**What and who for**
- A pedestal charger that serves two electric cars at once, for operators of workplace and public car parks. One post and one feed replace two.
- It stands at the head of two bays, with an 800 mm walkway behind.

**Goals**
- Two tethered SAE J1772 plugs, each giving 48 A at the same time, metered separately.
- The driver starts with a contactless card and sees the state on a screen and on a light for each port.
- Each port has an emergency stop.
- Each lead reaches an inlet 2 m away at the car's near end, and is stowed off the ground.

**Limits**
- Base no more than 550 × 400 mm; 600 mm across the stowed plugs; height 1,700 mm.
- Complete mass up to 45 kg, for two people to place.
- Everything the driver works lies 400 to 1,220 mm above ground.

**Loads and environment**
- A person falling against it: 500 N at 1.1 m.
- A 100 N tug on a stowed plug or lead.
- A 6.8 J blow anywhere on the front panel.
- Outdoors in sun and rain, IP54, up to 40 °C.

**Supply and safety**
- One feed of two lines and earth, 208 to 240 V, 60 Hz, fault current up to 6 kA.
- Leakage trips at no more than 20 mA; a 500 ohm earth fault clears within 25 ms.

**Site and service**
- Concrete pad with M12 studs set to our template, 30 mm proud. Conduits rise in the middle, within 130 × 60 mm.
- Arrives wired and tested. Any electrical device can be changed with the post standing.

**Business**
- 2,000 a year, mid-priced.
- We have a general metalwork and electrical assembly shop. Casting, extrusion, plastics, rubber, machining, coating and circuit-board suppliers are within reach, as are catalogue switchgear and fittings.

---

**Ninety-six amps in a slim post**

I start with the current. Two ports at 48 A make 96 A, or 23 kW at 240 V. The load is continuous, so I rate devices at 125%: 120 A for the feed and 60 A for each port. That gives a 125 A main switch, and for each port a 63 A breaker, a meter, a leakage sensor and a 63 A contactor. The breakers are rated for the site's 6 kA.

Catalogue rail devices suit 2,000 posts a year, and each can be changed alone. Their width decides the post. Side by side they take 486 mm before end stops and wiring, which would fill the 550 mm limit and make a cabinet. In five rows the widest is 108 mm. I stack them in the order of the current: feed at the bottom, then blocks, breakers, meters and contactors. They sit on a plate 172 wide, so a column of 240 × 120 holds them with room for the leads at each side.

The losses are about 75 W, an estimate. The column's walls offer 0.72 m × 1.445 m = 1.04 m². At roughly 5 W/m²K that is a rise of 14 K in the shade, so I fit no fan for now. A 9 mm spacer leaves an air way beside each port breaker.

**A front for drivers, a back for electricians**

A front door would have to carry the display, readers and lights on moving looms. The walkway allows a rear door instead, and the front stays closed. The opening is 180 × 1,272, so the whole wired plate passes through it. The door needs about 220 mm behind the column to swing.

For the column I weigh an aluminium extrusion against folded steel. A 3 mm aluminium wall would save about 3 kg, but mass isn't pressing. The profile needs a large die, the door opening must still be cut out, and the round top is a separate piece anyway. I choose 1.5 mm galvanised sheet: front, sides, jambs and the gutter's upright lips in one folded piece, with no press tool. Only the doubly curved pieces get press tools: the arch, plinth ends, stop cups and gland pockets. They are DC01, which draws better. Column, plinth cover and door are powder coated after welding.

The door's foam presses on a rounded bead that stands 10 mm behind the column. The gap is 3.5 mm for a 5 mm strip, a squeeze of 30%. Three locks face three hinges, so that the foam can't bow the door open at its corners. Opening it cuts both contactors, and a clear guard covers the mains terminals.

**Holding it up**

A 500 N push at 1.1 m gives 500 × 1.045 = 522 N·m at the column's foot. Tilting over the foot plate's edge, the far pair of bolts has a lever of 100 mm, so each M10 sees 2.6 kN. That is about 45 MPa. At the bottom of the door opening, where the section is open, I find about 23 MPa in the sheet.

An exposed flange would be simplest for the anchors, but it leaves nuts and edges at ankle height. I put a 6 mm anchor plate and a welded, gusseted saddle under a plinth cover of 465 × 330 × 55. The column is bolted through the cover at the factory. On site the post is lowered over its studs, and a spanner reaches the nuts through two ways in each end, under a screwed hatch. Each anchor in tension sees 550 / 0.26 / 2 = 1.1 kN. The conduit opening is 144 × 70.

**Plug, holster and three metres of lead**

A spring reel would keep the lead tidy, but it needs slip rings or a moving loop for 48 A, and room that a slim post hasn't got. I hang the lead in three turns on the holster's roof, behind a horn. The holster points 40 degrees down, so its blind socket drains outward and the plug hangs near the hand. It is moulded in ASA, which stands the sun. Inside the column its upper nuts sit just under the chassis's top bearer, and the door switch is above the left stop button, clear of its cup.

The lead is 16 mm across. Its path outside is about 0.4 m of rise, 1.6 m of coil and 0.6 m of hanging bight, so 2.6 m is free.

The plug follows J1772: a 43.8 mm nose with five sockets. Nose and retainer are flame-retardant glass-filled PBT. Sprung fingers grip the car's pins, and resin surrounds the crimps, since rain can pass the latch opening. The latch is one nylon lever. It turns 4.5 degrees with its hook 56 mm from the pivot, so it lifts 4.4 mm and clears the 3 mm of lug that it catches. The same movement presses the switch that tells the car to stop drawing before the pins part. With two plugs to a post, 4,000 sets a year carry the moulds.

**The black panel**

The front panel is part of the mains enclosure, so it must resist flame as well as blows. Glass could break. I take 4 mm polycarbonate V0, routed from coated sheet, since a flat panel needs no mould. Window and light bars are cemented in flush, and their flanges are trapped against the steel. Both card readers look through one opening, 128 wide, because steel round each loop would act as a shorted turn.

**Leakage**

Each port's sensor ring is to drive a latch that works without the controller's software; its circuit isn't in the model yet. Smooth DC can blind a plain transformer to a shock, so the rings are fluxgates, which sense it too, at a higher price. The time budget is 3.5 ms to trip, 13 for the contactor to open and 8.3 of arc: 24.8 ms in all. That needs a contactor with a bare coil, and the budget has hardly any slack, so the contactor's maker has to guarantee the 13 ms before release.

**Order of assembly**

Weld and coat the base, column and door. Bolt the column to the saddle through the cover. Bond on the fascia and fit the boards behind it. Wire the plate on a bench, then put it in through the rear and fix it on six studs. Fit stop buttons, holsters and glands. Build each plug on its lead, with the soft sleeves threaded on before crimping. Fit guard and door, test, and close the anchor hatches. These come off again on site.

**Check against the brief**

Three things named below aren't yet in the model that follows: thermal switches in the plugs, the leakage latch's circuit, and UV-stabilised grades for handles and latches. They hold up the release.

- Two ports, 48 A each, metered, J1772, one feed at 208 to 240 V: met by the ratings and sizes chosen, before derating for heat; the heating of the plugs' contacts is to be tested.
- 6 kA: the breakers are rated for it; main switch, surge protectors, blocks, meters and contactors are to be tested.
- Screen, port lights and stops: met. Card start: readers fitted; their range through the panel is to be tested.
- Lead to an inlet at 2 m: met, with 2.6 m free. Stowed, it stays about 480 mm above the ground. An inlet at the car's far end is out of reach; such a car must park the other way round. Longer cable would cost copper and hang lower.
- Base: met, 470 × 330 over the hatch screws, of 550 × 400. Across stowed plugs: met, about 545 of 600. Height: met, 1,500 of 1,700.
- Mass: estimated at 32 kg without cables, plus at most 2.5 kg for each coiled lead, and the inner wiring. Post and leads make 37 kg, which leaves 8 for the wiring, so it should meet 45 kg; to be weighed.
- Driver's reach: met if the pad is flush with the drivers' ground, which the buyer has yet to confirm. Plugs and card readers lie within it, the readers centred at 1,200. The stop buttons stand above the coiled lead, which would otherwise hide them. Over a horn with its tip at 1,225 they would be at 1,323, and their tops 117 mm too high. So the horn's tip is at about 1,075 and the buttons are at 1,203, with their tops at 1,203 + 14 = 1,217, only 3 mm under the limit.
- 500 N push: from front or rear, bolts and column hold: 45 MPa against a yield of 640 in class 8.8, and 23 against about 140 in the softest such sheet. A push from the side, which also twists the open column, is to be tested, and so are foot plate and saddle, which bend between the bolts and the walls.
- 100 N tug: to be tested on latch, catch, horn and lead gland.
- 6.8 J blow: to be tested. I estimate that the panel bends 7 mm over the readers, whose boards lie 9 behind it. The window is the weak spot: with the display's glass 4 mm behind it, about 5 J might close the gap. That is short of 6.8 J, so the glass stands 6 mm behind it, which takes about 5 × (6/4)² = 11 J.
- IP54: to be tested. 40 °C: not shown. It is 40 + 14 = 54 °C inside before the sun, which my 14 K leaves out; the devices' derating has to be worked out, then tested in full sun. Sunlight on the plugs: handles and latches need UV-stabilised grades, still to be named.
- 20 mA and 25 ms: to be tested once the leakage latch's circuit is designed, also with smooth DC flowing.
- Plug temperature: missed, it isn't sensed. A worn contact can overheat, so each plug needs a thermal switch at its power crimps that opens the pilot; its room has to be worked out.
- M12 studs and conduits: met, by 14 mm holes and an opening of 144 × 70 for 130 × 60. Walkway: met, the open door takes 220 of its 800 mm. Arrives wired: met, but for the site's own cables; the factory test has still to be specified. Devices changed in place: met, through the rear opening, where rail devices unclip and boards, stops and sounder unscrew.
- Price: not costed; quotes for 2,000 a year have to show whether it is mid-priced.

design.py (build123d, millimetres) builds the pieces and their assembly, and ends with product, the parts list, where each made piece names the folder of its shop programs. Its other words: bodies: what moves as one, the first standing still; joins: how the copies of a body hold; joints: a tree, each at 0 in the pose drawn; after: joints that move first; holds_by: the pair that keeps a setting, or hand, or load; lifts_off: kept on by its weight, or free to be pulled out; flexible: thin and springy; stops: copies that meet at the end of a range; followers: pushed along until they touch; springs: their two ends; cables: drawn only; order: each copy with the way it comes from, and how far; show: about six seconds of the product at work; stands: false if it is held, hung or bolted down; mounted: what a wall, door or bench holds; comes_out: pulls right out; in_place: wound, tied or threaded where it sits; carries: the load of its use; yearly: how many are made in a year; spec: the ratings, loads, sizes and flows of such a product; turn: leaves its place by turning; drives: what moves each axis; tools: tool points with their payload. Part 1 of 4:

FILE: design.py
"""Dual-port pedestal AC charger for electric cars: 2 x 48 A at 240 V, two tethered J1772 plugs."""

import functools
import math
from collections import namedtuple

from build123d import *


UP = (Align.CENTER, Align.CENTER, Align.MIN)
DOWN = (Align.CENTER, Align.CENTER, Align.MAX)
ABOVE = (Align.CENTER, Align.MIN)
BELOW = (Align.CENTER, Align.MAX)
RIGHT = (Align.MIN, Align.CENTER)

# Sheet metal and fastenings
T = 1.5  # sheet of the enclosure
BEND_R = 1.5
FOLD = BEND_R + T
DRAFT, SKIN_DRAFT, RING_DRAFT = 0.5, 1, 3  # ribs and bores, faces that show, shoulders of half-round pieces
LEAN, SKIN_LEAN, RING_LEAN = (math.tan(math.radians(a)) for a in (DRAFT, SKIN_DRAFT, RING_DRAFT))
ROOT_R, SLIP = 0.6, 0.1  # inside corners of the small mouldings, and the play of their pegs and pins
DRILL_POINT = 0.3  # of the diameter
CLEAR = {3: 3.2, 4: 4.5, 5: 5.5, 10: 11}
TAPPING_PILOT, TAPPING_BOSS, TAPPING_SEAT = 2.4, 6.4, 6.2  # for 2.9 screws in plastics
CLINCH = {3: (4.2, 6.3, 1.5), 4: (5.4, 7.9, 2), 5: (6.4, 8.7, 2)}  # shank, body, height
PAN_HEAD = {2.9: (5.5, 2.4), 3: (5.6, 2.4), 4: (8, 3.1), 5: (9.5, 3.7), 6: (12, 4.6)}
STANDOFF_D, STANDOFF_L = 4.2, 8
PCB = 1.6

# Base
BASE_W, BASE_D, BASE_H, BASE_R, BASE_EDGE_R = 465, 330, 55, 35, 5
COVER_W = BASE_W - 2 * BASE_EDGE_R  # between the two ends
BASE_DRAIN = (30, 6)
HATCH, HATCH_Z, HATCH_PITCH = (304, 40), 24, 286  # on each end, over the ways to the anchors
ANCHOR_WAY, ANCHOR_WAY_Y = (90, 32), 90  # a 19 spanner swings 60 degrees in it
ANCHOR_PLATE, ANCHOR_T = (440, 300), 6
ANCHOR_PITCH, ANCHOR_HOLE = (380, 220), 14  # for the site's M12 anchors
PLATE_T = 4  # gussets and foot plate
SADDLE_L, SADDLE_W, SADDLE_T, SADDLE_R = 240, 160, ANCHOR_T, 8
SADDLE_H = BASE_H - T - ANCHOR_T
GUSSET_L, GUSSET_H = 60, 32
BOLT_PITCH = (190, 84)  # close to the column's corners, which carry its bending
WELD_NUT, WELD_COLLAR, WELD_NUT_HOLE = (17, 6.85), (12.4, 1.15), 12.5  # DIN 929 M10: hexagon and centring collar, across and high, and the collar's hole
CONDUIT = (144, 70)  # opening over the site's conduit

# Column
WIDTH, HEIGHT, EDGE_R = 240, 1500, 6
DEPTH = 120
SPRING_Z = HEIGHT - WIDTH / 2  # where the arch begins
FLAT_R = WIDTH / 2 - EDGE_R
OPENING_W, OPENING_Z = 180, (88, 1360)  # door opening; a spanner on the feed gland's dome passes over its sill
OPENING_H = OPENING_Z[1] - OPENING_Z[0]
LIP_H, LIP_EAR = 10, 2 * FOLD  # gutter lip round the opening; the upright beads run on to close its corners
JAMB_X = OPENING_W / 2 + FOLD
FEED_X, DATA_X, BREATHER_X = 0, 58, -53  # in the foot plate
COUPLING_D, COUPLING_L = 48, 24  # welded into the foot plate: the feed gland screws into it and needs no locknut
FOOT_PLATE, WELD_CHAMFER = (WIDTH - 2 * T, DEPTH - 2 * T), 2

# Door
LOCK_GRIP = 16.5  # from the door's face to the cam: it squeezes the seal by 30 %, and by 36 % over the paint
DOOR_Y = DEPTH / 2 - T + LOCK_GRIP
DOOR_LAP, DOOR_DEEP = 14, 12.5
DOOR_W, DOOR_H = OPENING_W + 2 * DOOR_LAP, OPENING_H + 2 * DOOR_LAP
DOOR_Z = sum(OPENING_Z) / 2
DOOR_SWING = 173
DOOR_BOND = (55, 170)  # x, z of its earth stud
SEAL_W, SEAL_T = 12, 5
HINGE_D, HINGE_L, HINGE_PIN, HINGE_LIFT = 10, 50, 6, 18
HINGE_REACH, HINGE_FLAT = 6, 3  # each half stands on a weld rib, so that the other half runs 1 clear
HINGE_X, HINGE_Y = DOOR_W / 2 + HINGE_REACH, DEPTH / 2 + HINGE_REACH
HINGE_Z = [DOOR_Z + k * 540 for k in (-1, 0, 1)]
LOCK_X, LOCK_Z = -67, HINGE_Z  # a lock faces each hinge, or the seal would bow the door open at its corners
LOCK_D, LOCK_FLAT, LOCK_L, LOCK_PLUG, CAM_L, LOCK_TURN = 19, 16, 16, 13, 35, 90
SWITCH_X, SWITCH_Y, SWITCH_Z = -74, 50, 1323  # door switch, on the rear face of its bracket, above the stop's cup and the top lock's cam
SWITCH_TRAVEL, SWITCH_HOLE, BRACKET_W, BRACKET_LEG = 4, 12.2, 24, 25
BRACKET_REACH = WIDTH / 2 - T + SWITCH_X

# Head
FASCIA_W, FASCIA_H, FASCIA_Z = 172, 330, 1304
FASCIA_T = 4  # a blow of 6.8 J over the readers bends it by 7, short of their boards
TAPE_T, FASCIA_LAND = 1, 8  # the land is the least steel under the fascia's rim
INLAY_PLAY = 0.2  # round window and light bars in the fascia; the cement fills it
WINDOW, DISPLAY_Z = (97, 59), 1302.5
WINDOW_R = 1.5  # the router leaves round corners
WINDOW_FLANGE, DISPLAY_CUT = (107, 69), (96, 56)  # the steel carries the window and leaves the 95 x 54 of pixels free
LCD, DISPLAY_BOARD, DISPLAY_PITCH, DISPLAY_HEADER = (105.5, 67.2), (106, 90), (96, 82), -36
BAR_W, BAR_H, BAR_X, BAR_Z = 8, 81, 71.5, 1290
BAR_RIM, BAR_LAP = 3, 1  # the steel laps so far under the bar itself
LIGHT_BOARD, LIGHT_PITCH, LIGHT_HEADER = (16, 111), 102, (0, -42)
READER_X, READER_Z = 33.5, 1200
READER_LOOP, READER_BOARD, READER_PITCH, READER_HEADER = 44, (50, 69), 60, (13, 29)
READER_CUT_W, READER_CUT_TOP, READER_TONGUE = 128, 1248, 12
ANTENNA, ANTENNA_CUT, ANTENNA_Z = (70, 20), (90, 40), 1405
DISPLAY_STANDOFF_L, LCD_T = 14, 8  # the glass lies behind the steel, and leaves the window 6 to give under a blow
BOARD_Y, DISPLAY_Y = (length - DEPTH / 2 for length in (STANDOFF_L, DISPLAY_STANDOFF_L))
SOUNDER_Z, SOUNDER_L, SOUNDER_PITCH = 1440, 30, 7  # in the rear head
TIE_BASE, TIE_BASE_Z = (19, 19, 1.5), (1370, 1290, 1210)  # stuck to the front wall, beside the left light bar

# Stop buttons
STOP_Z, STOP_HEAD, STOP_PROUD, STOP_TRAVEL = 1203, 27, 8, 5  # its top stays under the reach limit of 1220
STOP_HOLE = 22.3  # IEC 60947-5-1
CUP_BORE, CUP_DEEP, CUP_FLANGE, CUP_R = 56, 20, 76, 3  # fingertips reach in to twist the pressed head

# Glands: thread length, spanner size, height, top of the hexagon, locknut size and thickness
GLAND = {16: (10, 19, 23, 5.5, 22, 5), 25: (10, 30, 30, 7.2, 32, 6), 40: (15, 53, 46, 11)}
GLAND_PLAY = 0.3
GLAND_TIP, GLAND_SLOPE = (131, 493), 30
POCKET_W, POCKET_BELOW = 76, 36  # the head of a 30 spanner turns in it
POCKET_R, POCKET_FLOOR_R = 20, 4
LEAD_D = 16  # EV cable for 48 A, with 1.15 of insulation on 8.4 mm2 and 1.5 of sheath, is made no thinner
LEAD_CORES = [(6.2, (1, -3.2)), (6.2, (1, 3.2)), (4.7, (-3.9, 0)), (2, (-3.3, 3.5))]  # diameter and place of both lines, earth and pilot
FEED_D, DATA_D = 27, 6

# Holster and plug: u along the nose, outward from the holster's mouth or the handle's face, v upward, z across
MOUTH, PLUG_SLOPE = (149, 981), 40
HOLSTER_R, HOLSTER_TOP, HOLSTER_WALL = 33, 45, 3
HOLSTER_EDGE, HOLSTER_BLEND = 1.2, 1
HOLSTER_DEEP, ROOF_W, ROOF_R, ROOF_T, HOOD_WALL = 80, 44, 4.5, 4.2, 2.8
HORN = [(0, 30), (0, 84), (-10, 101), (-29, 101), (-16, 77)]
HORN_W, HORN_R, HORN_RIB = 36, 6, 2
HORN_DRAIN, HORN_DRAIN_AT = 4, (47.4, 11.5)  # v and z: they let the rain out beside the latch
FLANGE_W, FLANGE_R, FLANGE_Z, FLANGE_PITCH = 100, 8, 1010, (80, 74)  # the upper nuts lie just under the top bearer
GASKET, GASKET_FREE, GASKET_T = (96, 104), 3, 2  # as cut and as squeezed
SLEEVE_D, SLEEVE_HOLE, SLEEVE_L = 8, 8.2, GASKET_T + HOLSTER_WALL  # takes the screw's load and sets the squeeze
SOCKET_CUT, SOCKET_CUT_Z = (54, 44), 989  # the socket's back passes through the side wall
SOCKET_D, SOCKET_DEEP, SOCKET_WALL = 44.5, 35, 2.5  # SAE J1772 inlet
SOCKET_LEAD, KEY_LEAD = 2, 2.5  # the mouth's chamfer and the keyway's flare gather a plug that is 3 mm or 5 degrees off
DISH_R, DISH_SLOPE = 29.5, 2.5  # the face falls away below the catch, so that a sagging handle still lands beside its hook
TUNNEL_W, TUNNEL_V, TUNNEL_DEEP = 16, (24.5, 41), 28  # takes the catch
CATCH_U, CATCH_V, CATCH_WALL, CATCH_SCREW_V = -13.5, 28, 2, 33
PLUG_DRAW = 100  # the nose is then well clear of the holster
HOOK_PLAY = 0.8  # the plug goes this much further in than it hangs, so that the hook always drops

# Contact insert
NOSE_D, NOSE_BORE, NOSE_L = 43.8, 35.2, 33.5  # SAE J1772 connector
KEY_W, KEY_V = 4, 24.8
Contact = namedtuple("Contact", "places pin tube tip depth fingers slit groove width wire land barrel crimp core")
CONTACTS = {  # places (v, z), pins and tubes to SAE J1772
    "power": Contact([(6.8, -7.85), (6.8, 7.85)], pin=3.6, tube=10.1, tip=-28, depth=25, fingers=5.6, slit=23, groove=5.3, width=1.1, wire=0.5, land=7, barrel=6.4, crimp=4.3, core=LEAD_CORES[0][0]),
    "earth": Contact([(-10.6, 0)], pin=2.8, tube=9.2, tip=-30, depth=27, fingers=5.6, slit=25, groove=5.3, width=1.1, wire=0.5, land=7, barrel=5.4, crimp=3.6, core=LEAD_CORES[2][0]),
    "signal": Contact([(-5.6, -10.65), (-5.6, 10.65)], pin=1.5, tube=6.8, tip=-24, depth=14, fingers=3.2, slit=19, groove=2.9, width=0.8, wire=0.3, land=4, barrel=2.8, crimp=1.4, core=LEAD_CORES[3][0]),
}
SLIT_W, MOUTH_LEAD, GROOVE_AT = 0.5, 0.4, 3  # the spring ring's groove lies this far behind the tip
RING_LEAD, RING_WRAP = 0.2, 320  # the chamfer that lets the ring on, and the degrees that it wraps
RING_TIGHT = 22  # degrees that it is coiled further than it sits on a socket with the pin in
LAND_U, SEAL_U, SEAL_GROOVE, SEAL_CORD = 0, 2.5, (1.5, 0.75), 1  # the O-ring's groove: width and depth
SEAL_LEAD, SEAL_LEAD_L = 0.3, 1  # each bore flares at the back by so much over this length, to lead its O-ring in, ISO 3601-2
TUBE_TIP, CRIMP_U, CRIMP_L, COLLAR_T, COLLAR_RISE = -32, 18, 8, 1.5, 0.7
SHELL_WALL, CARRIER_T = 2.5, 3
CARRIER = (22.1, 24.3)  # half axes of the retainer, and of the nose's flange below the axis
BROW, BROW_V = 33, 26.5  # above it the flange follows the shell up to the latch, and takes a hand's weight on the grip
RETAINER_U = SHELL_WALL + CARRIER_T
RETAINER_PEGS, RETAINER_PEG = [(3, -20.5), (3, 20.5)], 3
COLLAR_ROOM, RESIN_WAYS = 35, [(6, (0, 0)), (3, (0, -12)), (3, (0, 12))]  # the resin runs down the middle way round the collars; the others vent
WELL, WELL_V, WELL_R, WELL_WALL, WELL_U = (30, 32), -2, 10, 1.5, 23  # the cup round the crimps, which is potted
FACE_SEAL_T, FACE_STRETCH = 1, 0.4
FACE_LIP_R, FACE_LIP_H, FACE_LIP_T, FACE_LIP_BOW = 16.2, 3, 0.6, 0.4  # the inlet folds the lip by 1.5, and by 0.7 with the plug on its hook

# Handle
GRIP_AT, GRIP_SLOPE = (109, -13), 33
HANDLE = [  # u, v, tilt, reach above, reach below, half width
    (-1, 0, 0, 36.5, 25, 27.5),
    (22, 0, 0, 37.5, 25, 27.5),
    (44, 0, 3, 37.5, 24.5, 26.5),
    (65, -1, 12, 33.5, 23.5, 24.5),
    (87, -4, 24, 26, 22.5, 22),
    (*GRIP_AT, GRIP_SLOPE, 19.5, 19, 19),
]
PANEL = [(26, -4), (62, -4), (67, -1), (67, 10), (62, 13), (26, 15)]  # sunk label field
FLUTE = [[(69, 8), (91, 3), (114, -10)], [(69, -1), (89, -5), (110, -17)]]
PANEL_DEEP = 0.8
NECK_D, NECK_L = 36, 3  # the sunk ring between head and grip
RIB_T, THIN_RIB, RIB_DEEP, RIB_OPENING = 1.5, 1.2, 28, 40
LAP, LAP_H, LAP_PLAY = (1.3, 2.4), 1.2, 0.1  # the tongue lies between these depths under the skin
LAP_RUNS = [((29, 15), (91, 45)), ((12, -35), (40, -15)), ((52, -35), (91, -15))]
TAIL_D, TAIL_NECK, TAIL_BEAD, BEAD_AT, BEAD_L = (34.5, 33), 21, 24, 4, 3
TAIL_KEY, TAIL_RIBS, TAIL_BORE, DRAIN = (18, 4, 1.2), (6, 38), LEAD_D + 0.6, (5, 7, 3)
SHEATH_END, BOOT_L, BOOT_WALL = sum(TAIL_RIBS) / 2, 30, 2  # a boot seals the sheath's cut end between the two ribs
CORD_GRIP_AT, CORD_GRIP_PITCH, CORD_GRIP_BORE = 55, (14, 25.5), LEAD_D - 1  # two ribs bite the sheath between two screws
HEAD_SCREWS, PILOT_DEPTHS = [(19, 18.5), (46, -17.5)], (20, 13.5, 8, 8)
GRIP_L, GRIP_R = 72, (20, 18.5)
GRIP_STRETCH, TAIL_L = 0.6, GRIP_L - ROOT_R
FINGERS = [20, 24, 20.5, 23.5, 20, 22.5, 18.5]  # the grip's reach on the finger side, at even steps
CLAMP_L, CLAMP_D, CLAMP_W, CLAMP_PITCH, CLAMP_SCREW_W = 15, 29, 42, 31, 11
CLAMP_GAP, CLAMP_EAR, CLAMP_BOSS = 0.6, 4, 10
RELIEF_L, RELIEF_D = 34, (27, LEAD_D + 5)
RELIEF_SLOT, RELIEF_FIRST, RELIEF_PITCH, RELIEF_WEB = 3, 10, 6.5, 4
RELIEF_SQUEEZE = 0.5

# Latch and proximity switch
LATCH_W, LATCH_WEB, LATCH_PIVOT, LATCH_TURN, PIN_D, PIN_L = 10, 3, (42, 28), 4.5, 3, 24
LATCH_REST, LATCH_CHEEK = CATCH_V + 0.4, LATCH_W / 2 + 0.3
SPRING_U, SPRING_V, SPRING_L, SPRING_FREE, SPRING_D, SPRING_WIRE, SPRING_COILS = 82, 5, 11, 14.5, 5, 0.6, 7
SPRING_CAGE = 4  # the square between the four rib edges round the spring
PAD_U, PAD_V = 70, 20.5  # the latch presses the microswitch by 2.2; it opens at 0.5, and the hook lets go at 1.5
HEEL, HEEL_PEG, HEEL_RIB = (100, 9), 4, 9  # where the pressed latch meets its stop
MICRO, MICRO_PITCH, MICRO_PLUNGER, MICRO_TRAVEL = (13.3, 10.1, 5.4), 8.3, (3.5, 9.2), 3.3
MICRO_POST, MICRO_FOOT = (2.6, 5), 4.2  # its two posts lie so far above its foot
MICRO_AT = (PAD_U - MICRO_PLUNGER[0], PAD_V - MICRO_PLUNGER[1])
MICRO_PINS, MICRO_HOLE = 5.08, 1.1
PROXIMITY_BOARD, PROXIMITY_WIRES = (18, 14), [(-6, -5), (-6, 5)]
PROXIMITY_D, EARTH_V = 1.7, CONTACTS["earth"].places[0][0]
PROXIMITY_RETURN = (EARTH_V + (CONTACTS["earth"].core + PROXIMITY_D) / 2, 0)  # the return wire lies along the earth core and shares its crimp
RETURN_SLOT = PROXIMITY_D + 0.7  # in the retainer, which slides on over both
STRIP_U, EARTH_STRANDS, RETURN_STRANDS = CRIMP_U + 2, 2.9, 0.6  # where their insulation ends, and their bare 5.3 and 0.25 mm2

# Chassis
CHASSIS_W, CHASSIS_Z, CHASSIS_RIM, SPACER_L = 172, (155, 1140), 13, 12
CHASSIS_Y = -45  # its rear face, which carries the devices
BEARER_Z, BEARER_H, BEARER_LEG = (170, 625, 1080), 48, 20
BEARER_NOTCH = (FOLD + T, BEARER_H + 4)  # in the chassis's rims
STUD_X, STUD_HOLE, BOND_X = 61, 7, 101  # studs for the chassis and for the column's earth wire
CHASSIS_STUDS = [(i * STUD_X, z) for z in BEARER_Z for i in (-1, 1)]
FEED_Z, BLOCK_Z, BREAKER_Z, METER_Z, CONTACTOR_Z = ROWS = (305, 425, 570, 685, 845)
RAIL_L, RAIL_H, RAIL_PITCH = 132, 7.5, 100  # EN 60715, 35 x 7.5
POLE = 18
BAY = 2 * POLE
SURGE_X, MONITOR_X = (BAY + POLE) / 2, BAY + POLE / 2
ROW_ENDS = {-1: [n * POLE for n in (2, 2, 3, 3, 3)], 1: [n * POLE for n in (2, 3, 3, 3, 3)]}  # how far each row reaches to the left and right
NARROW_X, NARROW_MOUTH = POLE / 4, 7  # two terminals in the width of one pole
RAIL_SPACER_W = POLE / 2  # an air way beside each port breaker, so that it isn't derated as one of a group
RAIL_SPACER_X = (POLE + RAIL_SPACER_W) / 2
FOOT = 5.5  # a device's hooks reach this far behind the rail's face
SHOULDER, DEVICE_H, DEVICE_D, DEVICE_NOSE, SEAM = 44, 85, 66, 45, 0.4  # DIN 43880
BLOCK_H, BLOCK_PITCH = 70, 11.8
WIRE_IN, SIGNAL_IN = 24, 38  # terminal mouths in front of the rail's face
MOUTH_DEEP, FEED_MOUTH, SIGNAL_MOUTH = 8, 10.6, 3.6
CONTACTOR_SIGNALS = (-15, -2.5, 2.5, 15)  # the coil's terminals outside, the mirror contact's between them
EARTH_TERMINAL_W, PILOT_TERMINAL_W, TERMINAL_H, END_STOP_W, END_STOP_H = 12, 6, 54, 8, 46
TOGGLE_AT, TOGGLE_TURN = (0, 0, DEVICE_D - 3), 60
RING_Z, RING_PITCH, RING_D = 765, 28, 34
CLIP_X, CLIP_Z, CLIP_REACH, CLIP_AXIS = 76, 738, 16, LEAD_D / 2 + 2.3
EARTH_BAR, EARTH_Z, EARTH_PITCH, LUG_PITCH = (140, 20, 6), 200, 124, 14
Lug = namedtuple("Lug", "hole palm thickness length barrel bore washer washer_t pitch")
LUG = {  # by screw: M5 for the bonds of 6 mm2, M6 for the feed's earth of 16 mm2
    5: Lug(hole=5.3, palm=10, thickness=1, length=22, barrel=6, bore=3.6, washer=11, washer_t=1.2, pitch=0.8),
    6: Lug(hole=6.4, palm=13, thickness=2, length=28, barrel=8.5, bore=5.5, washer=14, washer_t=1.5, pitch=1),
}
CONTROLLER, CONTROLLER_Z, CONTROLLER_PITCH = (150, 110), 1005, (46, 98)
HEADER_Y, HEADER_H, HEADER_PITCH = CONTROLLER[1] / 2 - 8, 8, 2.5
HEADERS = {"supply": (0, -1), "display": (0, 1), "door": (13, 1), "modem": (-13, 1)}  # the board's x, and its lower or upper edge
PORT_HEADERS = {"pilot": (12, -1), "sensor": (33, -1), "meter": (44.5, -1), "contactor": (57.5, -1), "reader": (34, 1), "light": (47.5, 1), "stop": (59, 1)}
SOUNDER_HEADER, MONITOR_HEADER = (62, 10), (-66, -28)
MODEM, MODEM_Z, MODEM_PITCH, MODEM_HEADER = (70, 40), 1112, (62, 32), (-13, -15)
JACK = (21, 16, 13.5)  # RJ45
MAIN_D, PORT_D, BOND_D, SIGNAL_D = 10.4, 7.5, 5, 3.5  # wires of 35, 16 and 6 mm2, and sheathed signal cables
TIE_HOLE, TIE_BLOCK, TIE_STRAP = 5, (7, 7, 4), (3.6, 1.1)
BOND_TIE_X, BOND_TIE_Z = 75, (365, 495)
HEAD_LOOM_D, HEAD_LOOM_X, HEAD_LOOM_Z = 8.5, 47, 1128
LOOM_D, LOOM_Y, LOOM_Z = 12, 17, (840, 875)
WALL_LOOM_D, COAX_D = 4, 1.8  # RG178

# Touch guard over the mains terminals
GUARD_W, GUARD_Z, GUARD_T, GUARD_SKIRT, GUARD_CORNER = 166, (240, 950), 2, 14, 4
GUARD_POST_L, GUARD_POST_THREAD = 70, 8
GUARD_HOLE, GUARD_SLOT = 4.5, 6.5  # the middle posts locate it; slots at the others let the plastic grow
GUARD_POSTS = [(i * x, z) for x, z in ((58, 272), (58, 495), (70, 940)) for i in (-1, 1)]
GUARD_WINDOWS = [(0, FEED_Z, 2), (0, BREAKER_Z, 3), (-BAY, METER_Z, 1), (BAY, METER_Z, 1)]  # x, z, bays
GUARD_WINDOW_H = DEVICE_NOSE + 1


def grid(pitch_x, pitch_y, x=0, y=0):
    """The four corners of a hole pattern about (x, y)."""
    return [(x + i * pitch_x / 2, y + j * pitch_y / 2) for j in (-1, 1) for i in (-1, 1)]


def slanted(angle):
    """The direction that points to +x and so many degrees down."""
    return Vector(1, 0, 0).rotate(Axis.Y, angle)


def front(x, y, z):
    """A place whose z faces the driver and whose y points up."""
    return Location(Plane((x, y, z), x_dir=(1, 0, 0), z_dir=(0, -1, 0)))


def rear(x, y, z):
    """A place whose z faces the door and whose y points up."""
    return Location(Plane((x, y, z), x_dir=(-1, 0, 0), z_dir=(0, 1, 0)))


def side(x, y, z, way=1):
    """A place whose z faces right (way = 1) or left and whose y points up."""
    return Location(Plane((x, y, z), x_dir=(0, way, 0), z_dir=(way, 0, 0)))


def across(u):
    """The plane square to the x axis at u; its own x and y are v and z."""
    return Plane.YZ.offset(u)


PORTS = (-1, 1)  # port A on the left, port B on the right
SIDES = [Rot(0, 0, 180), Rot(0, 0, 0)]
HOLSTER = Location(Plane((MOUTH[0], 0, MOUTH[1]), x_dir=slanted(PLUG_SLOPE), z_dir=(0, -1, 0)))
PLUG = HOLSTER * Pos(HOOK_PLAY, 0)  # it hangs on its hook
GRIP = Pos(*GRIP_AT) * Rot(0, 0, -GRIP_SLOPE)
SHELL_SCREWS = HEAD_SCREWS + [tuple((GRIP * Pos(CORD_GRIP_AT, i * CORD_GRIP_PITCH[1] / 2)).position)[:2] for i in PORTS]
ROOF = Plane((0, HOLSTER_TOP, 0), x_dir=(0, 0, 1), z_dir=(-LEAN, 1, 0))  # the holster's top falls toward the wall, behind the horn
DISH = Plane(Pos(0, TUNNEL_V[0]) * Rot(0, 0, -DISH_SLOPE) * Pos(0, -TUNNEL_V[0]) * across(0).location)  # the sunk face round the socket's mouth
SEAT = Plane(HOLSTER.inverse() * side(WIDTH / 2 + GASKET_T, 0, FLANGE_Z))  # the holster's back, in its own frame
GLAND_AT = Vector(GLAND_TIP[0], 0, GLAND_TIP[1]) - slanted(GLAND_SLOPE) * GLAND[25][2]
POCKET = Location(Plane(GLAND_AT, x_dir=(0, 1, 0), z_dir=slanted(GLAND_SLOPE)))
POCKET_ABOVE = (WIDTH / 2 - T - GLAND_AT.X) / math.sin(math.radians(GLAND_SLOPE))
POCKET_SILL = (POCKET_ABOVE + POCKET_BELOW) * math.tan(math.radians(GLAND_SLOPE))
POCKET_Z = ((POCKET * Pos(0, -POCKET_BELOW, POCKET_SILL)).position.Z, (POCKET * Pos(0, POCKET_ABOVE)).position.Z)
DISPLAY_POSTS = grid(*DISPLAY_PITCH, 0, DISPLAY_Z)
LIGHT_POSTS = grid(2 * BAR_X, LIGHT_PITCH, 0, BAR_Z)
READER_POSTS = grid(2 * READER_X, READER_PITCH, 0, READER_Z)
HEAD_POSTS = LIGHT_POSTS + READER_POSTS
CONTROLLER_HOLES = grid(*CONTROLLER_PITCH) + grid(3 * CONTROLLER_PITCH[0], CONTROLLER_PITCH[1])
CHASSIS_POSTS = [(x, CONTROLLER_Z + y) for x, y in CONTROLLER_HOLES] + grid(*MODEM_PITCH, 0, MODEM_Z)
RAIL_HOLES = [(i * RAIL_PITCH / 2, z) for z in ROWS for i in PORTS]
RING_HOLES = grid(2 * BAY, RING_PITCH, 0, RING_Z)
CLIP_HOLES = [(i * (CLIP_X - CLIP_REACH), CLIP_Z) for i in PORTS]
EARTH_HOLES = [(i * EARTH_PITCH / 2, EARTH_Z) for i in PORTS]
LUG_X = {name: (k - 3.5) * LUG_PITCH for k, name in enumerate(("lead A", "surge A", "column", "feed", "door", "surge B", "monitor", "lead B"))}
EARTH_TAPS = [(-x, 6 if name == "feed" else 5) for name, x in LUG_X.items()]  # along the bar, as seen from the door
M4_HOLES = RAIL_HOLES + RING_HOLES + GUARD_POSTS
BOND_TIES = [(i * BOND_TIE_X, z) for z in BOND_TIE_Z for i in PORTS]
HEAD_TIES = [(i * HEAD_LOOM_X, HEAD_LOOM_Z) for i in PORTS]


# ---------------------------------------------------------------- Base


def channel(width, height, wall, radius):
    """A folded section, open at y = 0, with its web at y = height; radius is the inside one."""
    with BuildSketch() as section:
        Rectangle(width, height, align=ABOVE)
        fillet(section.vertices().group_by(Axis.Y)[-1], radius + wall)
        with BuildSketch(mode=Mode.SUBTRACT) as room:
            Rectangle(width - 2 * wall, height - wall, align=ABOVE)
            fillet(room.vertices().group_by(Axis.Y)[-1], radius)
    return section.sketch


def base_holes():
    with BuildSketch() as holes:
        RectangleRounded(*CONDUIT, 12)
        with Locations(grid(*BOLT_PITCH)):
            Circle(CLEAR[10] / 2)
    return holes.sketch


def make_anchor_plate():
    with BuildPart() as plate:
        with BuildSketch():
            RectangleRounded(*ANCHOR_PLATE, 10)
            RectangleRounded(*CONDUIT, 12, mode=Mode.SUBTRACT)
            with Locations(grid(*ANCHOR_PITCH)):
                Circle(ANCHOR_HOLE / 2, mode=Mode.SUBTRACT)
        extrude(amount=ANCHOR_T)
    return plate.part


def make_saddle():
    with BuildPart() as saddle:
        extrude(Plane.YZ * channel(SADDLE_W, SADDLE_H, SADDLE_T, SADDLE_R), amount=SADDLE_L / 2, both=True)
        extrude(base_holes(), amount=SADDLE_H, mode=Mode.SUBTRACT)
        with Locations(grid(*BOLT_PITCH)):
            Hole(WELD_NUT_HOLE / 2)
    return saddle.part


def make_gusset():
    with BuildPart() as gusset:
        with BuildSketch():
            Polygon((0, 0), (GUSSET_L, 0), (GUSSET_L, 6), (10, GUSSET_H), (0, GUSSET_H), align=None)
            Polygon((0, 0), (6, 0), (0, 6), align=None, mode=Mode.SUBTRACT)  # clears the saddle's weld
        extrude(amount=PLATE_T / 2, both=True)
    return gusset.part


def make_base_cover():
    with BuildPart() as cover:
        extrude(Plane.YZ * channel(BASE_D, BASE_H, T, BASE_R - T), amount=COVER_W / 2, both=True)
        extrude(base_holes(), amount=BASE_H, mode=Mode.SUBTRACT)
    return cover.part


def base_end_form(inset, run_out=0):
    """The solid end of the base, so far inside its skin; it may run on below the floor (y = 0) and behind the seam (z = 0)."""
    with BuildPart() as form:
        with BuildSketch(Plane((0, -run_out, -run_out))) as outline:
            Rectangle(BASE_D - 2 * inset, BASE_H - inset + run_out, align=ABOVE)
            fillet(outline.vertices().group_by(Axis.Y)[-1], BASE_R - inset)
        extrude(amount=BASE_EDGE_R - inset + run_out, both=True)
        fillet(form.edges().group_by(Axis.Z)[-1].sort_by(Axis.Y)[1:], BASE_EDGE_R - inset)
        split(bisect_by=Plane.XY.offset(-run_out))
    return form.part


def base_end_holes():
    """The drain, the ways to two anchors, and the holes of the hatch's nuts."""
    with BuildSketch() as holes:
        SlotOverall(*BASE_DRAIN)
        with Locations([(i * ANCHOR_WAY_Y, HATCH_Z) for i in PORTS]):
            RectangleRounded(*ANCHOR_WAY, 5)
        with Locations([(i * HATCH_PITCH / 2, HATCH_Z) for i in PORTS]):
            Circle(CLINCH[5][0] / 2)
    return holes.sketch


def make_base_end():
    """Its rounded rim runs into the cover's skin."""
    with BuildPart() as end:
        add(base_end_form(0))
        add(base_end_form(T), mode=Mode.SUBTRACT)
        with BuildSketch():
            add(base_end_holes())
        extrude(amount=BASE_EDGE_R, mode=Mode.SUBTRACT)
    return end.part


def make_anchor_hatch():
    """Comes off for the anchors' nuts while the charger stands."""
    with BuildPart() as hatch:
        with BuildSketch():
            SlotOverall(*HATCH)
            with GridLocations(HATCH_PITCH, 0, 2, 1):
                Circle(CLEAR[5] / 2, mode=Mode.SUBTRACT)
        extrude(amount=T)
    return hatch.part


# ---------------------------------------------------------------- Column


def reader_cutout():
    """One opening, wide of both loops, so that their field returns through it and the steel is no shorted turn; four tongues carry the boards."""
    with BuildSketch() as cutout:
        with Locations((0, FASCIA_Z)):
            add(fascia_outline(FASCIA_LAND))
        with Locations((0, READER_CUT_TOP)):
            RectangleRounded(READER_CUT_W, FASCIA_H, 8, align=BELOW, mode=Mode.INTERSECT)
        with Locations(grid(2 * READER_X, 2 * READER_PITCH, 0, READER_Z)):
            SlotCenterToCenter(READER_PITCH, READER_TONGUE, rotation=90, mode=Mode.SUBTRACT)
        roots = cutout.vertices().filter_by(lambda v: abs(abs(v.X) - READER_X) < READER_TONGUE and abs(v.Y - READER_Z) > READER_PITCH / 2 + 1)
        fillet(roots, 2)
    return cutout.sketch


def front_cutouts():
    """Behind the fascia."""
    with BuildSketch() as cutouts:
        with Locations((0, DISPLAY_Z)):
            RectangleRounded(*DISPLAY_CUT, WINDOW_R)
        with Locations([(i * BAR_X, BAR_Z) for i in PORTS]):
            add(bar_outline(-BAR_LAP))
        add(reader_cutout())
        with Locations((0, ANTENNA_Z)):
            RectangleRounded(*ANTENNA_CUT, 5)
        with Locations(DISPLAY_POSTS + HEAD_POSTS):
            Circle(STANDOFF_D / 2)
    return cutouts.sketch


def side_cutouts():
    """For stop cup, holster and gland pocket."""
    with BuildSketch() as cutouts:
        with Locations((0, STOP_Z)):
            Circle(CUP_BORE / 2 + CUP_R)
        with Locations((0, SOCKET_CUT_Z)):
            RectangleRounded(*SOCKET_CUT, 3)
        with Locations(grid(*FLANGE_PITCH, 0, FLANGE_Z)):
            Circle(CLINCH[5][0] / 2)
        with BuildSketch() as mouth:
            with Locations((0, POCKET_Z[0])):
                Rectangle(POCKET_W, POCKET_Z[1] - POCKET_Z[0], align=ABOVE)
            fillet(mouth.vertices().group_by(Axis.Y)[0], POCKET_R + T)
            fillet(mouth.vertices().group_by(Axis.Y)[-1], POCKET_FLOOR_R + T)
    return cutouts.sketch


def make_column():
    """Front, sides, jambs and gutter lips, folded from one sheet; heights count from the floor."""
    with BuildPart() as column:
        with BuildSketch(Plane.XY.offset(BASE_H)):
            RectangleRounded(WIDTH, DEPTH, EDGE_R)
            RectangleRounded(WIDTH - 2 * T, DEPTH - 2 * T, EDGE_R - T, mode=Mode.SUBTRACT)
            Rectangle(2 * JAMB_X, DEPTH, align=ABOVE, mode=Mode.SUBTRACT)
        extrude(amount=SPRING_Z - BASE_H)
        for section, run_on in ((lip_section(), 0), (split(lip_section(), Plane.YZ, mode=Mode.PRIVATE), LIP_EAR)):
            with BuildSketch(Plane.XY.offset(OPENING_Z[0] - run_on)):
                with Locations((JAMB_X, DEPTH / 2 - T)):
                    add(section.faces())
                mirror(about=Plane.YZ)
            extrude(amount=OPENING_H + 2 * run_on, dir=(0, 0, 1))
        face = Plane.XZ.offset(DEPTH / 2 - T)
        with BuildSketch(face):
            with Locations((0, SPRING_Z)):
                Circle(FLAT_R)
                Rectangle(WIDTH, WIDTH, align=BELOW, mode=Mode.SUBTRACT)
        extrude(amount=T)
        extrude(face * front_cutouts(), amount=T, mode=Mode.SUBTRACT)
        extrude(Plane.YZ * side_cutouts(), amount=WIDTH / 2, both=True, mode=Mode.SUBTRACT)
    return column.part


def lip_section():
    """The gutter lip: it leaves the wall's inner face at the origin toward -x, rises along y and curls back, so that the seal lies on a round bead."""
    with BuildSketch() as lip:
        with Locations((0, (LIP_H + T) / 2)):
            SlotOverall(LIP_H + T, 2 * FOLD, rotation=90)
            SlotOverall(LIP_H - T, 2 * BEND_R, rotation=90, mode=Mode.SUBTRACT)
        Rectangle(FOLD, LIP_H - BEND_R, align=Align.MIN, mode=Mode.SUBTRACT)
    return lip.sketch


def make_arch():
    """The half-round top with both edges turned in; its axis is y."""
    with BuildPart() as arch:
        with BuildSketch():
            RectangleRounded(WIDTH, DEPTH, EDGE_R)
            RectangleRounded(WIDTH - 2 * T, DEPTH - 2 * T, EDGE_R - T, mode=Mode.SUBTRACT)
            with Locations((FLAT_R, 0)):
                Rectangle(WIDTH, WIDTH, align=RIGHT, mode=Mode.INTERSECT)
        revolve(axis=Axis((0, 0, 0), (0, -1, 0)), revolution_arc=180)
    return arch.part


def make_rear_head():
    """Closes the back above the door; the origin is the arch's centre on the inner face."""
    drop = SPRING_Z - OPENING_Z[1] - FOLD
    with BuildPart() as head:
        with BuildSketch():
            Circle(FLAT_R)
            Rectangle(WIDTH, WIDTH, align=BELOW, mode=Mode.SUBTRACT)
            Rectangle(2 * JAMB_X, drop, align=BELOW)
            with Locations((0, SOUNDER_Z - SPRING_Z)):
                Circle(STOP_HOLE / 2, mode=Mode.SUBTRACT)
        extrude(amount=T)
        extrude(Plane.YZ * Pos(-drop, 0) * lip_section(), amount=JAMB_X, both=True)
    return head.part


def make_rear_sill():
    """Closes the back below the door; the origin is on its lower edge."""
    rise = OPENING_Z[0] - FOLD - BASE_H
    with BuildPart() as sill:
        with BuildSketch():
            Rectangle(2 * JAMB_X, rise, align=ABOVE)
        extrude(amount=T)
        extrude(Plane((0, rise, 0), x_dir=(0, -1, 0), z_dir=(-1, 0, 0)) * lip_section(), amount=JAMB_X, both=True)
    return sill.part


def make_foot_plate():
    """Its lower edge is chamfered for a weld all round, which is dressed flush."""
    with BuildPart() as plate:
        with BuildSketch():
            RectangleRounded(*FOOT_PLATE, EDGE_R)
            with Locations(grid(*BOLT_PITCH)):
                Circle(CLEAR[10] / 2, mode=Mode.SUBTRACT)
            for x, across in ((FEED_X, COUPLING_D), (DATA_X, 16), (BREATHER_X, 12)):
                with Locations((x, 0)):
                    Circle((across + GLAND_PLAY) / 2, mode=Mode.SUBTRACT)
        extrude(amount=PLATE_T)
        chamfer(face_in(plate, Plane.XY).outer_wire().edges(), WELD_CHAMFER)
    return plate.part


def make_stop_cup():
    """The drawn recess of a stop button; the button's collar seats on z = 0."""
    r, top = CUP_BORE / 2, CUP_DEEP - T
    with BuildPart() as cup:
        with BuildSketch(Plane.XZ) as section:
            Polygon((STOP_HOLE / 2, -T), (r + T, -T), (r + T, top - T), (CUP_FLANGE / 2, top - T),
                    (CUP_FLANGE / 2, top), (r, top), (r, 0), (STOP_HOLE / 2, 0), align=None)
            fillet(corners(section, (r, 0), (r + T, top - T)), CUP_R)
            fillet(corners(section, (r + T, -T), (r, top)), CUP_R + T)
        revolve(axis=Axis.Z)
    return cup.part


def corners(sketch, *points):
    """The corners of a sketch that lie at these points."""
    return [sketch.vertices().sort_by_distance(point)[0] for point in points]


def creases(solid):
    """The edges at which a solid's faces meet at a sharp angle."""
    def is_sharp(edge):
        normals = [face.normal_at(edge @ 0.5) for face in solid.faces() if edge in face.edges()]
        return normals[0].get_angle(normals[-1]) > 20
    return solid.edges().filter_by(is_sharp)


def faces_in(part, plane):
    """The flat faces of a part that lie in this plane."""
    return part.faces().filter_by(plane).filter_by(lambda face: abs(plane.to_local_coords(face.center()).Z) < 0.01)


def face_in(part, plane):
    return faces_in(part, plane).sort_by(SortBy.AREA)[-1]


def pocket_form(gap, run_out):
    """The solid that the gland pocket is drawn over, grown by a gap; it runs on above the pocket and beyond the wall."""
    with BuildPart() as form:
        with BuildSketch(Plane((0, -POCKET_BELOW - gap, -gap))) as outline:
            Rectangle(POCKET_W + 2 * gap, POCKET_BELOW + gap + POCKET_ABOVE + run_out, align=ABOVE)
            fillet(outline.vertices().group_by(Axis.Y)[0], POCKET_R + gap)
        extrude(amount=POCKET_SILL + gap + run_out)
        fillet(form.edges().group_by(Axis.Z)[0].sort_by(Axis.Y)[:-1], POCKET_FLOOR_R + gap)
    return form.part


def make_gland_pocket():
    """A seamless drawn scoop, welded all round behind the side wall; the gland seats on its floor at z = 0."""
    with BuildPart() as pocket:
        add(pocket_form(T, 2 * FOLD))
        add(pocket_form(0, 2 * FOLD), mode=Mode.SUBTRACT)
        split(bisect_by=Plane(POCKET.inverse() * side(WIDTH / 2 - T, 0, GLAND_AT.Z)), keep=Keep.BOTTOM)
        Cylinder((25 + GLAND_PLAY) / 2, T, align=DOWN, mode=Mode.SUBTRACT)
    return pocket.part


def make_chassis_bearer():
    """Ties the column's sides together; the chassis lies on z = 0."""
    with BuildPart() as bearer:
        extrude(Plane.XZ * Pos(0, BEARER_LEG - T) * Rot(0, 0, 180) * channel(WIDTH - 2 * T, BEARER_LEG, T, BEND_R), amount=BEARER_H / 2, both=True)
        with Locations([(i * x, 0) for i in PORTS for x in (STUD_X, BOND_X)]):
            Hole(5 / 2)
    return bearer.part


def make_switch_bracket():
    """An angle on the left wall; the door switch's hole is at the origin."""
    reach, leg, half = BRACKET_REACH, BRACKET_LEG, BRACKET_W / 2
    with BuildPart() as bracket:
        with BuildSketch(Plane.XZ) as section:
            Polygon((-half, 0), (-half, -T), (reach - T, -T), (reach - T, -leg), (reach, -leg), (reach, 0), align=None)
            fillet(corners(section, (reach - T, -T)), BEND_R)
            fillet(corners(section, (reach, 0)), FOLD)
        extrude(amount=half, both=True)
        Hole(SWITCH_HOLE / 2)
    return bracket.part


def lock_holes():
    with BuildSketch() as holes:
        with Locations([(-LOCK_X, z - DOOR_Z) for z in LOCK_Z]):
            Circle(LOCK_D / 2 + 0.1)
            Rectangle(2 * LOCK_D, LOCK_FLAT + 0.2, mode=Mode.INTERSECT)
    return holes.sketch


def make_door():
    """A shallow pan with its outer face on z = 0."""
    with BuildPart() as door:
        extrude(Plane.XZ * Pos(0, -DOOR_DEEP) * channel(DOOR_W, DOOR_DEEP, T, BEND_R), amount=DOOR_H / 2 - FOLD, both=True)
        extrude(Plane.YZ * Pos(0, -DOOR_DEEP) * channel(DOOR_H, DOOR_DEEP, T, BEND_R), amount=DOOR_W / 2 - FOLD, both=True)
        extrude(lock_holes(), amount=-T, mode=Mode.SUBTRACT)
    return door.part


# ---------------------------------------------------------------- Head


def fascia_outline(inset):
    with BuildSketch() as outline:
        SlotOverall(FASCIA_H - 2 * inset, FASCIA_W - 2 * inset, rotation=90)
    return outline.sketch


def bar_outline(grown):
    with BuildSketch() as outline:
        SlotOverall(BAR_H + 2 * grown, BAR_W + 2 * grown, rotation=90)
    return outline.sketch


def make_fascia():
    """With window and light bars cemented in flush it is one closed panel, tough and flame-retardant, since it is part of the mains enclosure."""
    with BuildPart() as fascia:
        with BuildSketch():
            add(fascia_outline(0))
            with Locations((0, DISPLAY_Z - FASCIA_Z)):
                RectangleRounded(*WINDOW, WINDOW_R, mode=Mode.SUBTRACT)
            with Locations([(i * BAR_X, BAR_Z - FASCIA_Z) for i in PORTS]):
                add(bar_outline(INLAY_PLAY), mode=Mode.SUBTRACT)
        extrude(amount=FASCIA_T)
    return fascia.part


def make_fascia_tape():
    """Closed-cell tape, sticky on both faces, that beds and seals the fascia round the flanges of window and light bars."""
    with BuildPart() as tape:
        with BuildSketch():
            add(fascia_outline(0.5))
            with Locations((0, DISPLAY_Z - FASCIA_Z)):
                RectangleRounded(WINDOW_FLANGE[0] + 1, WINDOW_FLANGE[1] + 1, 3, mode=Mode.SUBTRACT)
            with Locations([(i * BAR_X, BAR_Z - FASCIA_Z) for i in PORTS]):
                add(bar_outline(BAR_RIM + 0.5), mode=Mode.SUBTRACT)
        extrude(amount=TAPE_T)
    return tape.part


def make_display_window():
    """Its flange, under z = 0, is shut in between the fascia and the column's steel."""
    with BuildPart() as window:
        with BuildSketch():
            RectangleRounded(*WINDOW_FLANGE, 3)
        extrude(amount=-TAPE_T)
        with BuildSketch():
            RectangleRounded(*(size - 2 * INLAY_PLAY for size in WINDOW), WINDOW_R)
        extrude(amount=FASCIA_T)
    return window.part


def make_light_bar():
    """An opal diffuser, hollow behind; its rim, under z = 0, is shut in between the fascia and the column's steel."""
    with BuildPart() as bar:
        extrude(bar_outline(BAR_RIM), amount=-TAPE_T)
        extrude(bar_outline(0), amount=FASCIA_T, taper=SKIN_DRAFT)
        extrude(Pos(0, 0, -TAPE_T) * bar_outline(-T), amount=TAPE_T + FASCIA_T - T, taper=SKIN_DRAFT, mode=Mode.SUBTRACT)
        fillet(face_in(bar, Plane.XY.offset(FASCIA_T - T)).edges(), ROOT_R)
        fillet(face_in(bar, Plane.XY).inner_wires().edges(), INLAY_PLAY)
    return bar.part


def circuit_board(size, holes, hole=CLEAR[3]):
    with BuildPart() as board:
        with BuildSketch():
            RectangleRounded(*size, 2)
            with Locations(holes):
                Circle(hole / 2, mode=Mode.SUBTRACT)
        extrude(amount=PCB)
    return board.part


def make_light_board():
    return circuit_board(LIGHT_BOARD, [(0, i * LIGHT_PITCH / 2) for i in PORTS])


def make_reader_board():
    return circuit_board(READER_BOARD, [(0, i * READER_PITCH / 2) for i in PORTS])


def make_controller_board():
    return circuit_board(CONTROLLER, CONTROLLER_HOLES)


def make_proximity_board():
    """Carries the 150 and 330 ohm resistors on the microswitch's pins."""
    return circuit_board(PROXIMITY_BOARD, [(k * MICRO_PINS, 0) for k in (-1, 0, 1)], MICRO_HOLE)


# ---------------------------------------------------------------- Holster


def pilot_hole(depth):
    """A cored hole for a 2.9 tapping screw, from z = 0 upward."""
    with BuildPart() as hole:
        Cone(TAPPING_PILOT / 2 + 0.05, TAPPING_PILOT / 2 - depth * LEAN, depth, align=UP)
    return hole.part


def hood(inset=0, roof=0, edge=HOLSTER_EDGE, end=Plane.YZ):
    """The holster's skirt, round below and narrowing to the roof; it widens toward the wall."""
    length = HOLSTER_DEEP - inset
    inset, roof = (size - length * SKIN_LEAN for size in (inset, roof))
    r, corner = HOLSTER_R - inset, Vector(HOLSTER_TOP - roof, ROOF_W / 2 - inset)
    tangent = Vector(r, 0).rotate(Axis.Z, math.degrees(math.atan2(corner.Y, corner.X) + math.acos(r / corner.length)))
    with BuildPart() as skirt:
        with BuildSketch(across(-HOLSTER_DEEP)) as outline:
            with BuildLine():
                Polyline((tangent.X, -tangent.Y), (corner.X, -corner.Y), corner, tangent)
                ThreePointArc(tangent, (-r, 0), (tangent.X, -tangent.Y))
            make_face()
            fillet(outline.vertices().group_by(Axis.X)[-1], ROOF_R - inset)
        extrude(amount=HOLSTER_DEEP + 1, taper=SKIN_DRAFT)
        split(bisect_by=end, keep=Keep.BOTTOM)
        fillet(face_in(skirt, end).edges(), edge)
    return skirt.part


def hood_room():
    """It leaves the roof a land of 3 on the gasket."""
    return hood(HOOD_WALL, ROOF_T, ROOT_R, DISH.offset(-HOOD_WALL))


def horn_pockets():
    """The horn is cored out from behind, beside a middle rib; each pocket drains at its lowest corner."""
    wall, back, top = HOLSTER_WALL, HORN[3][0] - 1, HORN[2][1]
    with BuildPart() as pockets:
        with BuildSketch(across(back)):
            RectangleRounded(2 * (top - wall), HORN_W - 2 * wall, HORN_R - wall)
            Rectangle(2 * top, HORN_RIB - 0.5, mode=Mode.SUBTRACT)
        extrude(amount=-back, taper=DRAFT)
        with BuildSketch() as profile:
            knee = (-wall, HORN[1][1] - 1)
            Polygon((-wall, 0), knee, (HORN[2][0] - wall - 0.5, top), (back, top), (back, 0), align=None)
            fillet(corners(profile, knee), 14 - wall)
        extrude(amount=HORN_W, both=True, mode=Mode.INTERSECT)
        split(bisect_by=ROOF)
        fillet([edge for pocket in pockets.solids() for edge in creases(pocket) if edge.center().X > back + 1], ROOT_R)
        with Locations(across(0)), Locations([(HORN_DRAIN_AT[0], i * HORN_DRAIN_AT[1]) for i in PORTS]):
            Cone(HORN_DRAIN / 2, HORN_DRAIN / 2 - (wall + 1) * RING_LEAN, wall + 1, align=DOWN)
    return pockets.part

def holster_socket():
    """What the plug and the catch go into: dish, lead-ins, socket, keyway, tunnel and the screw's hole."""
    with BuildPart() as socket:
        with Locations(across(0)):
            Cone(SOCKET_D / 2 - 0.2, SOCKET_D / 2 + 0.2, SOCKET_DEEP, align=DOWN)
        with BuildSketch(across(0).reverse()):
            Rectangle(KEY_V + 0.5, KEY_W + 1, align=(Align.MAX, Align.CENTER))
        extrude(amount=SOCKET_DEEP, taper=DRAFT)
        with BuildSketch(across(0).reverse()):
            with Locations((sum(TUNNEL_V) / 2, 0)):
                Rectangle(TUNNEL_V[1] - TUNNEL_V[0] + 2 * TUNNEL_DEEP * LEAN, TUNNEL_W + 2 * TUNNEL_DEEP * LEAN)
        extrude(amount=TUNNEL_DEEP, taper=DRAFT)
        fillet(face_in(socket, across(-SOCKET_DEEP)).edges(), ROOT_R)
        with BuildSketch(DISH):
            Circle(DISH_R)
        extrude(amount=HOOD_WALL, taper=-15)
        with Locations(DISH):
            Cone(SOCKET_D / 2 - 0.8, SOCKET_D / 2 + 0.2 + SOCKET_LEAD, SOCKET_LEAD + 1, align=DOWN)
        with BuildSketch(DISH.reverse()):
            Rectangle(KEY_V + 0.5 + KEY_LEAD, KEY_W + 1 + 2 * KEY_LEAD, align=(Align.MAX, Align.CENTER))
        extrude(amount=2 * KEY_LEAD, taper=30)
        with BuildSketch(across(0).reverse()):  # blunts the web between chamfer and tunnel
            Rectangle(CATCH_V, TUNNEL_W, align=RIGHT)
        extrude(amount=0.6 * SOCKET_LEAD, taper=RING_DRAFT)
        split(bisect_by=across(0), keep=Keep.BOTTOM)
        add(across(-TUNNEL_DEEP).reverse() * Pos(CATCH_SCREW_V, 0) * pilot_hole(8.5))
    return socket.part


def holster_blank():
    """The holster as it leaves the mould."""
    wall, back, top = HOLSTER_WALL, HORN[3][0] - 1, HORN[2][1]
    inside = across(-1).reverse()
    with BuildPart() as horn:
        with BuildSketch() as profile:
            root = (HORN[4][0], HOLSTER_TOP - 1)
            Polygon(*HORN, root, (back + 1, root[1]), (back + 1, HORN[0][1]), align=None)
            fillet(corners(profile, root), HORN_R)
            fillet(corners(profile, HORN[1], HORN[4]), 14)
            fillet(corners(profile, HORN[2]), 2)
        extrude(amount=HORN_W, both=True)
        with BuildSketch(across(back)):
            RectangleRounded(2 * top, HORN_W, HORN_R)
        extrude(amount=-back, taper=DRAFT, mode=Mode.INTERSECT)
        fillet(face_in(horn, across(0)).edges().sort_by(Axis.Z)[::3], HOLSTER_EDGE)
        split(bisect_by=ROOF.offset(-ROOF_T / 2))
        add(horn_pockets(), mode=Mode.SUBTRACT)
    with BuildPart() as holster:
        add(hood())
        with BuildSketch(SEAT):  # flange
            Rectangle(2 * FLANGE_W, 2 * FLANGE_W)
        extrude(amount=wall)
        fillet(face_in(holster, SEAT.offset(wall)).inner_wires().edges(), HOLSTER_BLEND)
        with BuildSketch(across(-HOLSTER_DEEP)):
            with Locations((-HOLSTER_R - 2, 0)):
                RectangleRounded(HOLSTER_R + HOLSTER_TOP + 4, FLANGE_W, FLANGE_R, align=RIGHT)
        extrude(amount=HOLSTER_DEEP + 1, taper=DRAFT, mode=Mode.INTERSECT)
        split(bisect_by=SEAT)
        split(bisect_by=ROOF, keep=Keep.BOTTOM)
        add(horn.part)
        add(hood_room(), mode=Mode.SUBTRACT)
        with BuildSketch(inside):  # walls of socket and keyway
            Circle(SOCKET_D / 2 + SOCKET_WALL + 0.2)
            Rectangle(KEY_V + SOCKET_WALL + 0.5, KEY_W + 2 * SOCKET_WALL + 1, align=(Align.MAX, Align.CENTER))
        extrude(amount=SOCKET_DEEP + SOCKET_WALL - 1, taper=DRAFT)
        with BuildSketch(inside):  # walls of the tunnel, and the boss behind it
            Rectangle(HOLSTER_TOP - 1.5, TUNNEL_W + 2 * SOCKET_WALL - 0.5, align=RIGHT)
        extrude(amount=TUNNEL_DEEP + SOCKET_WALL - 1, taper=DRAFT)
        with Locations(across(-TUNNEL_DEEP)), Locations((CATCH_SCREW_V, 0)):
            Cone(TAPPING_BOSS / 2, TAPPING_BOSS / 2 + 0.2, 10.5, align=DOWN)
        add(holster_socket(), mode=Mode.SUBTRACT)
    return holster.part


def make_holster():
    """A blind dummy J1772 inlet under a horn that carries the coiled lead."""
    with BuildPart() as holster:
        add(holster_blank())
        with Locations(SEAT), Locations(grid(*FLANGE_PITCH)):
            Cylinder(SLEEVE_HOLE / 2, HOLSTER_WALL, align=UP, mode=Mode.SUBTRACT)
    return holster.part


def make_holster_catch():
    """The lug that the latch drops behind: a ramp in front of two cheeks, screwed to the tunnel's back. Its z is the plug's v."""
    width, height, lug, nose = TUNNEL_W - 0.2, TUNNEL_V[1] - TUNNEL_V[0] - 0.2, CATCH_V - TUNNEL_V[0], -3
    with BuildPart() as catch:
        with BuildSketch():
            with Locations((-TUNNEL_DEEP, 0)):
                RectangleRounded(TUNNEL_DEEP + nose, width, 1, align=RIGHT)
        extrude(amount=height, taper=DRAFT)
        with BuildSketch(Plane.XZ) as profile:
            crest, root = (CATCH_U + 3, lug), (CATCH_U - 1, lug)
            Polygon((-TUNNEL_DEEP, 0), (nose, 0), (nose, 1), crest, root, (5 - TUNNEL_DEEP, height), (-TUNNEL_DEEP, height), align=None)
            fillet(corners(profile, crest, root), 3)
        extrude(amount=width, both=True, mode=Mode.INTERSECT)
        add(catch_window(), mode=Mode.SUBTRACT)
        with BuildSketch(across(-TUNNEL_DEEP)):  # an open slot for the screw
            with Locations((0, CATCH_SCREW_V - TUNNEL_V[0])):
                Circle(CLEAR[3] / 2)
                Trapezoid(CLEAR[3], height, 90 + SKIN_DRAFT, align=ABOVE)
        extrude(amount=2 * CATCH_WALL, mode=Mode.SUBTRACT)
    return catch.part


def catch_window():
    with BuildPart() as window:
        with BuildSketch():
            with Locations((CATCH_WALL - TUNNEL_DEEP, 0)):
                RectangleRounded(TUNNEL_DEEP + CATCH_U - CATCH_WALL, TUNNEL_W - 2 * CATCH_WALL, 0.6, align=RIGHT)
        extrude(amount=TUNNEL_V[1] - TUNNEL_V[0], taper=DRAFT)
    return window.part


def make_holster_gasket():
    """Closed-cell EPDM sponge, drawn unsqueezed."""
    with BuildPart() as gasket:
        with BuildSketch():
            RectangleRounded(*GASKET, FLANGE_R + 2)
            with Locations((0, SOCKET_CUT_Z - FLANGE_Z)):
                RectangleRounded(*SOCKET_CUT, 3, mode=Mode.SUBTRACT)
            with Locations(grid(*FLANGE_PITCH)):
                Circle(SLEEVE_D / 2, mode=Mode.SUBTRACT)
        extrude(amount=GASKET_FREE)
    return gasket.part
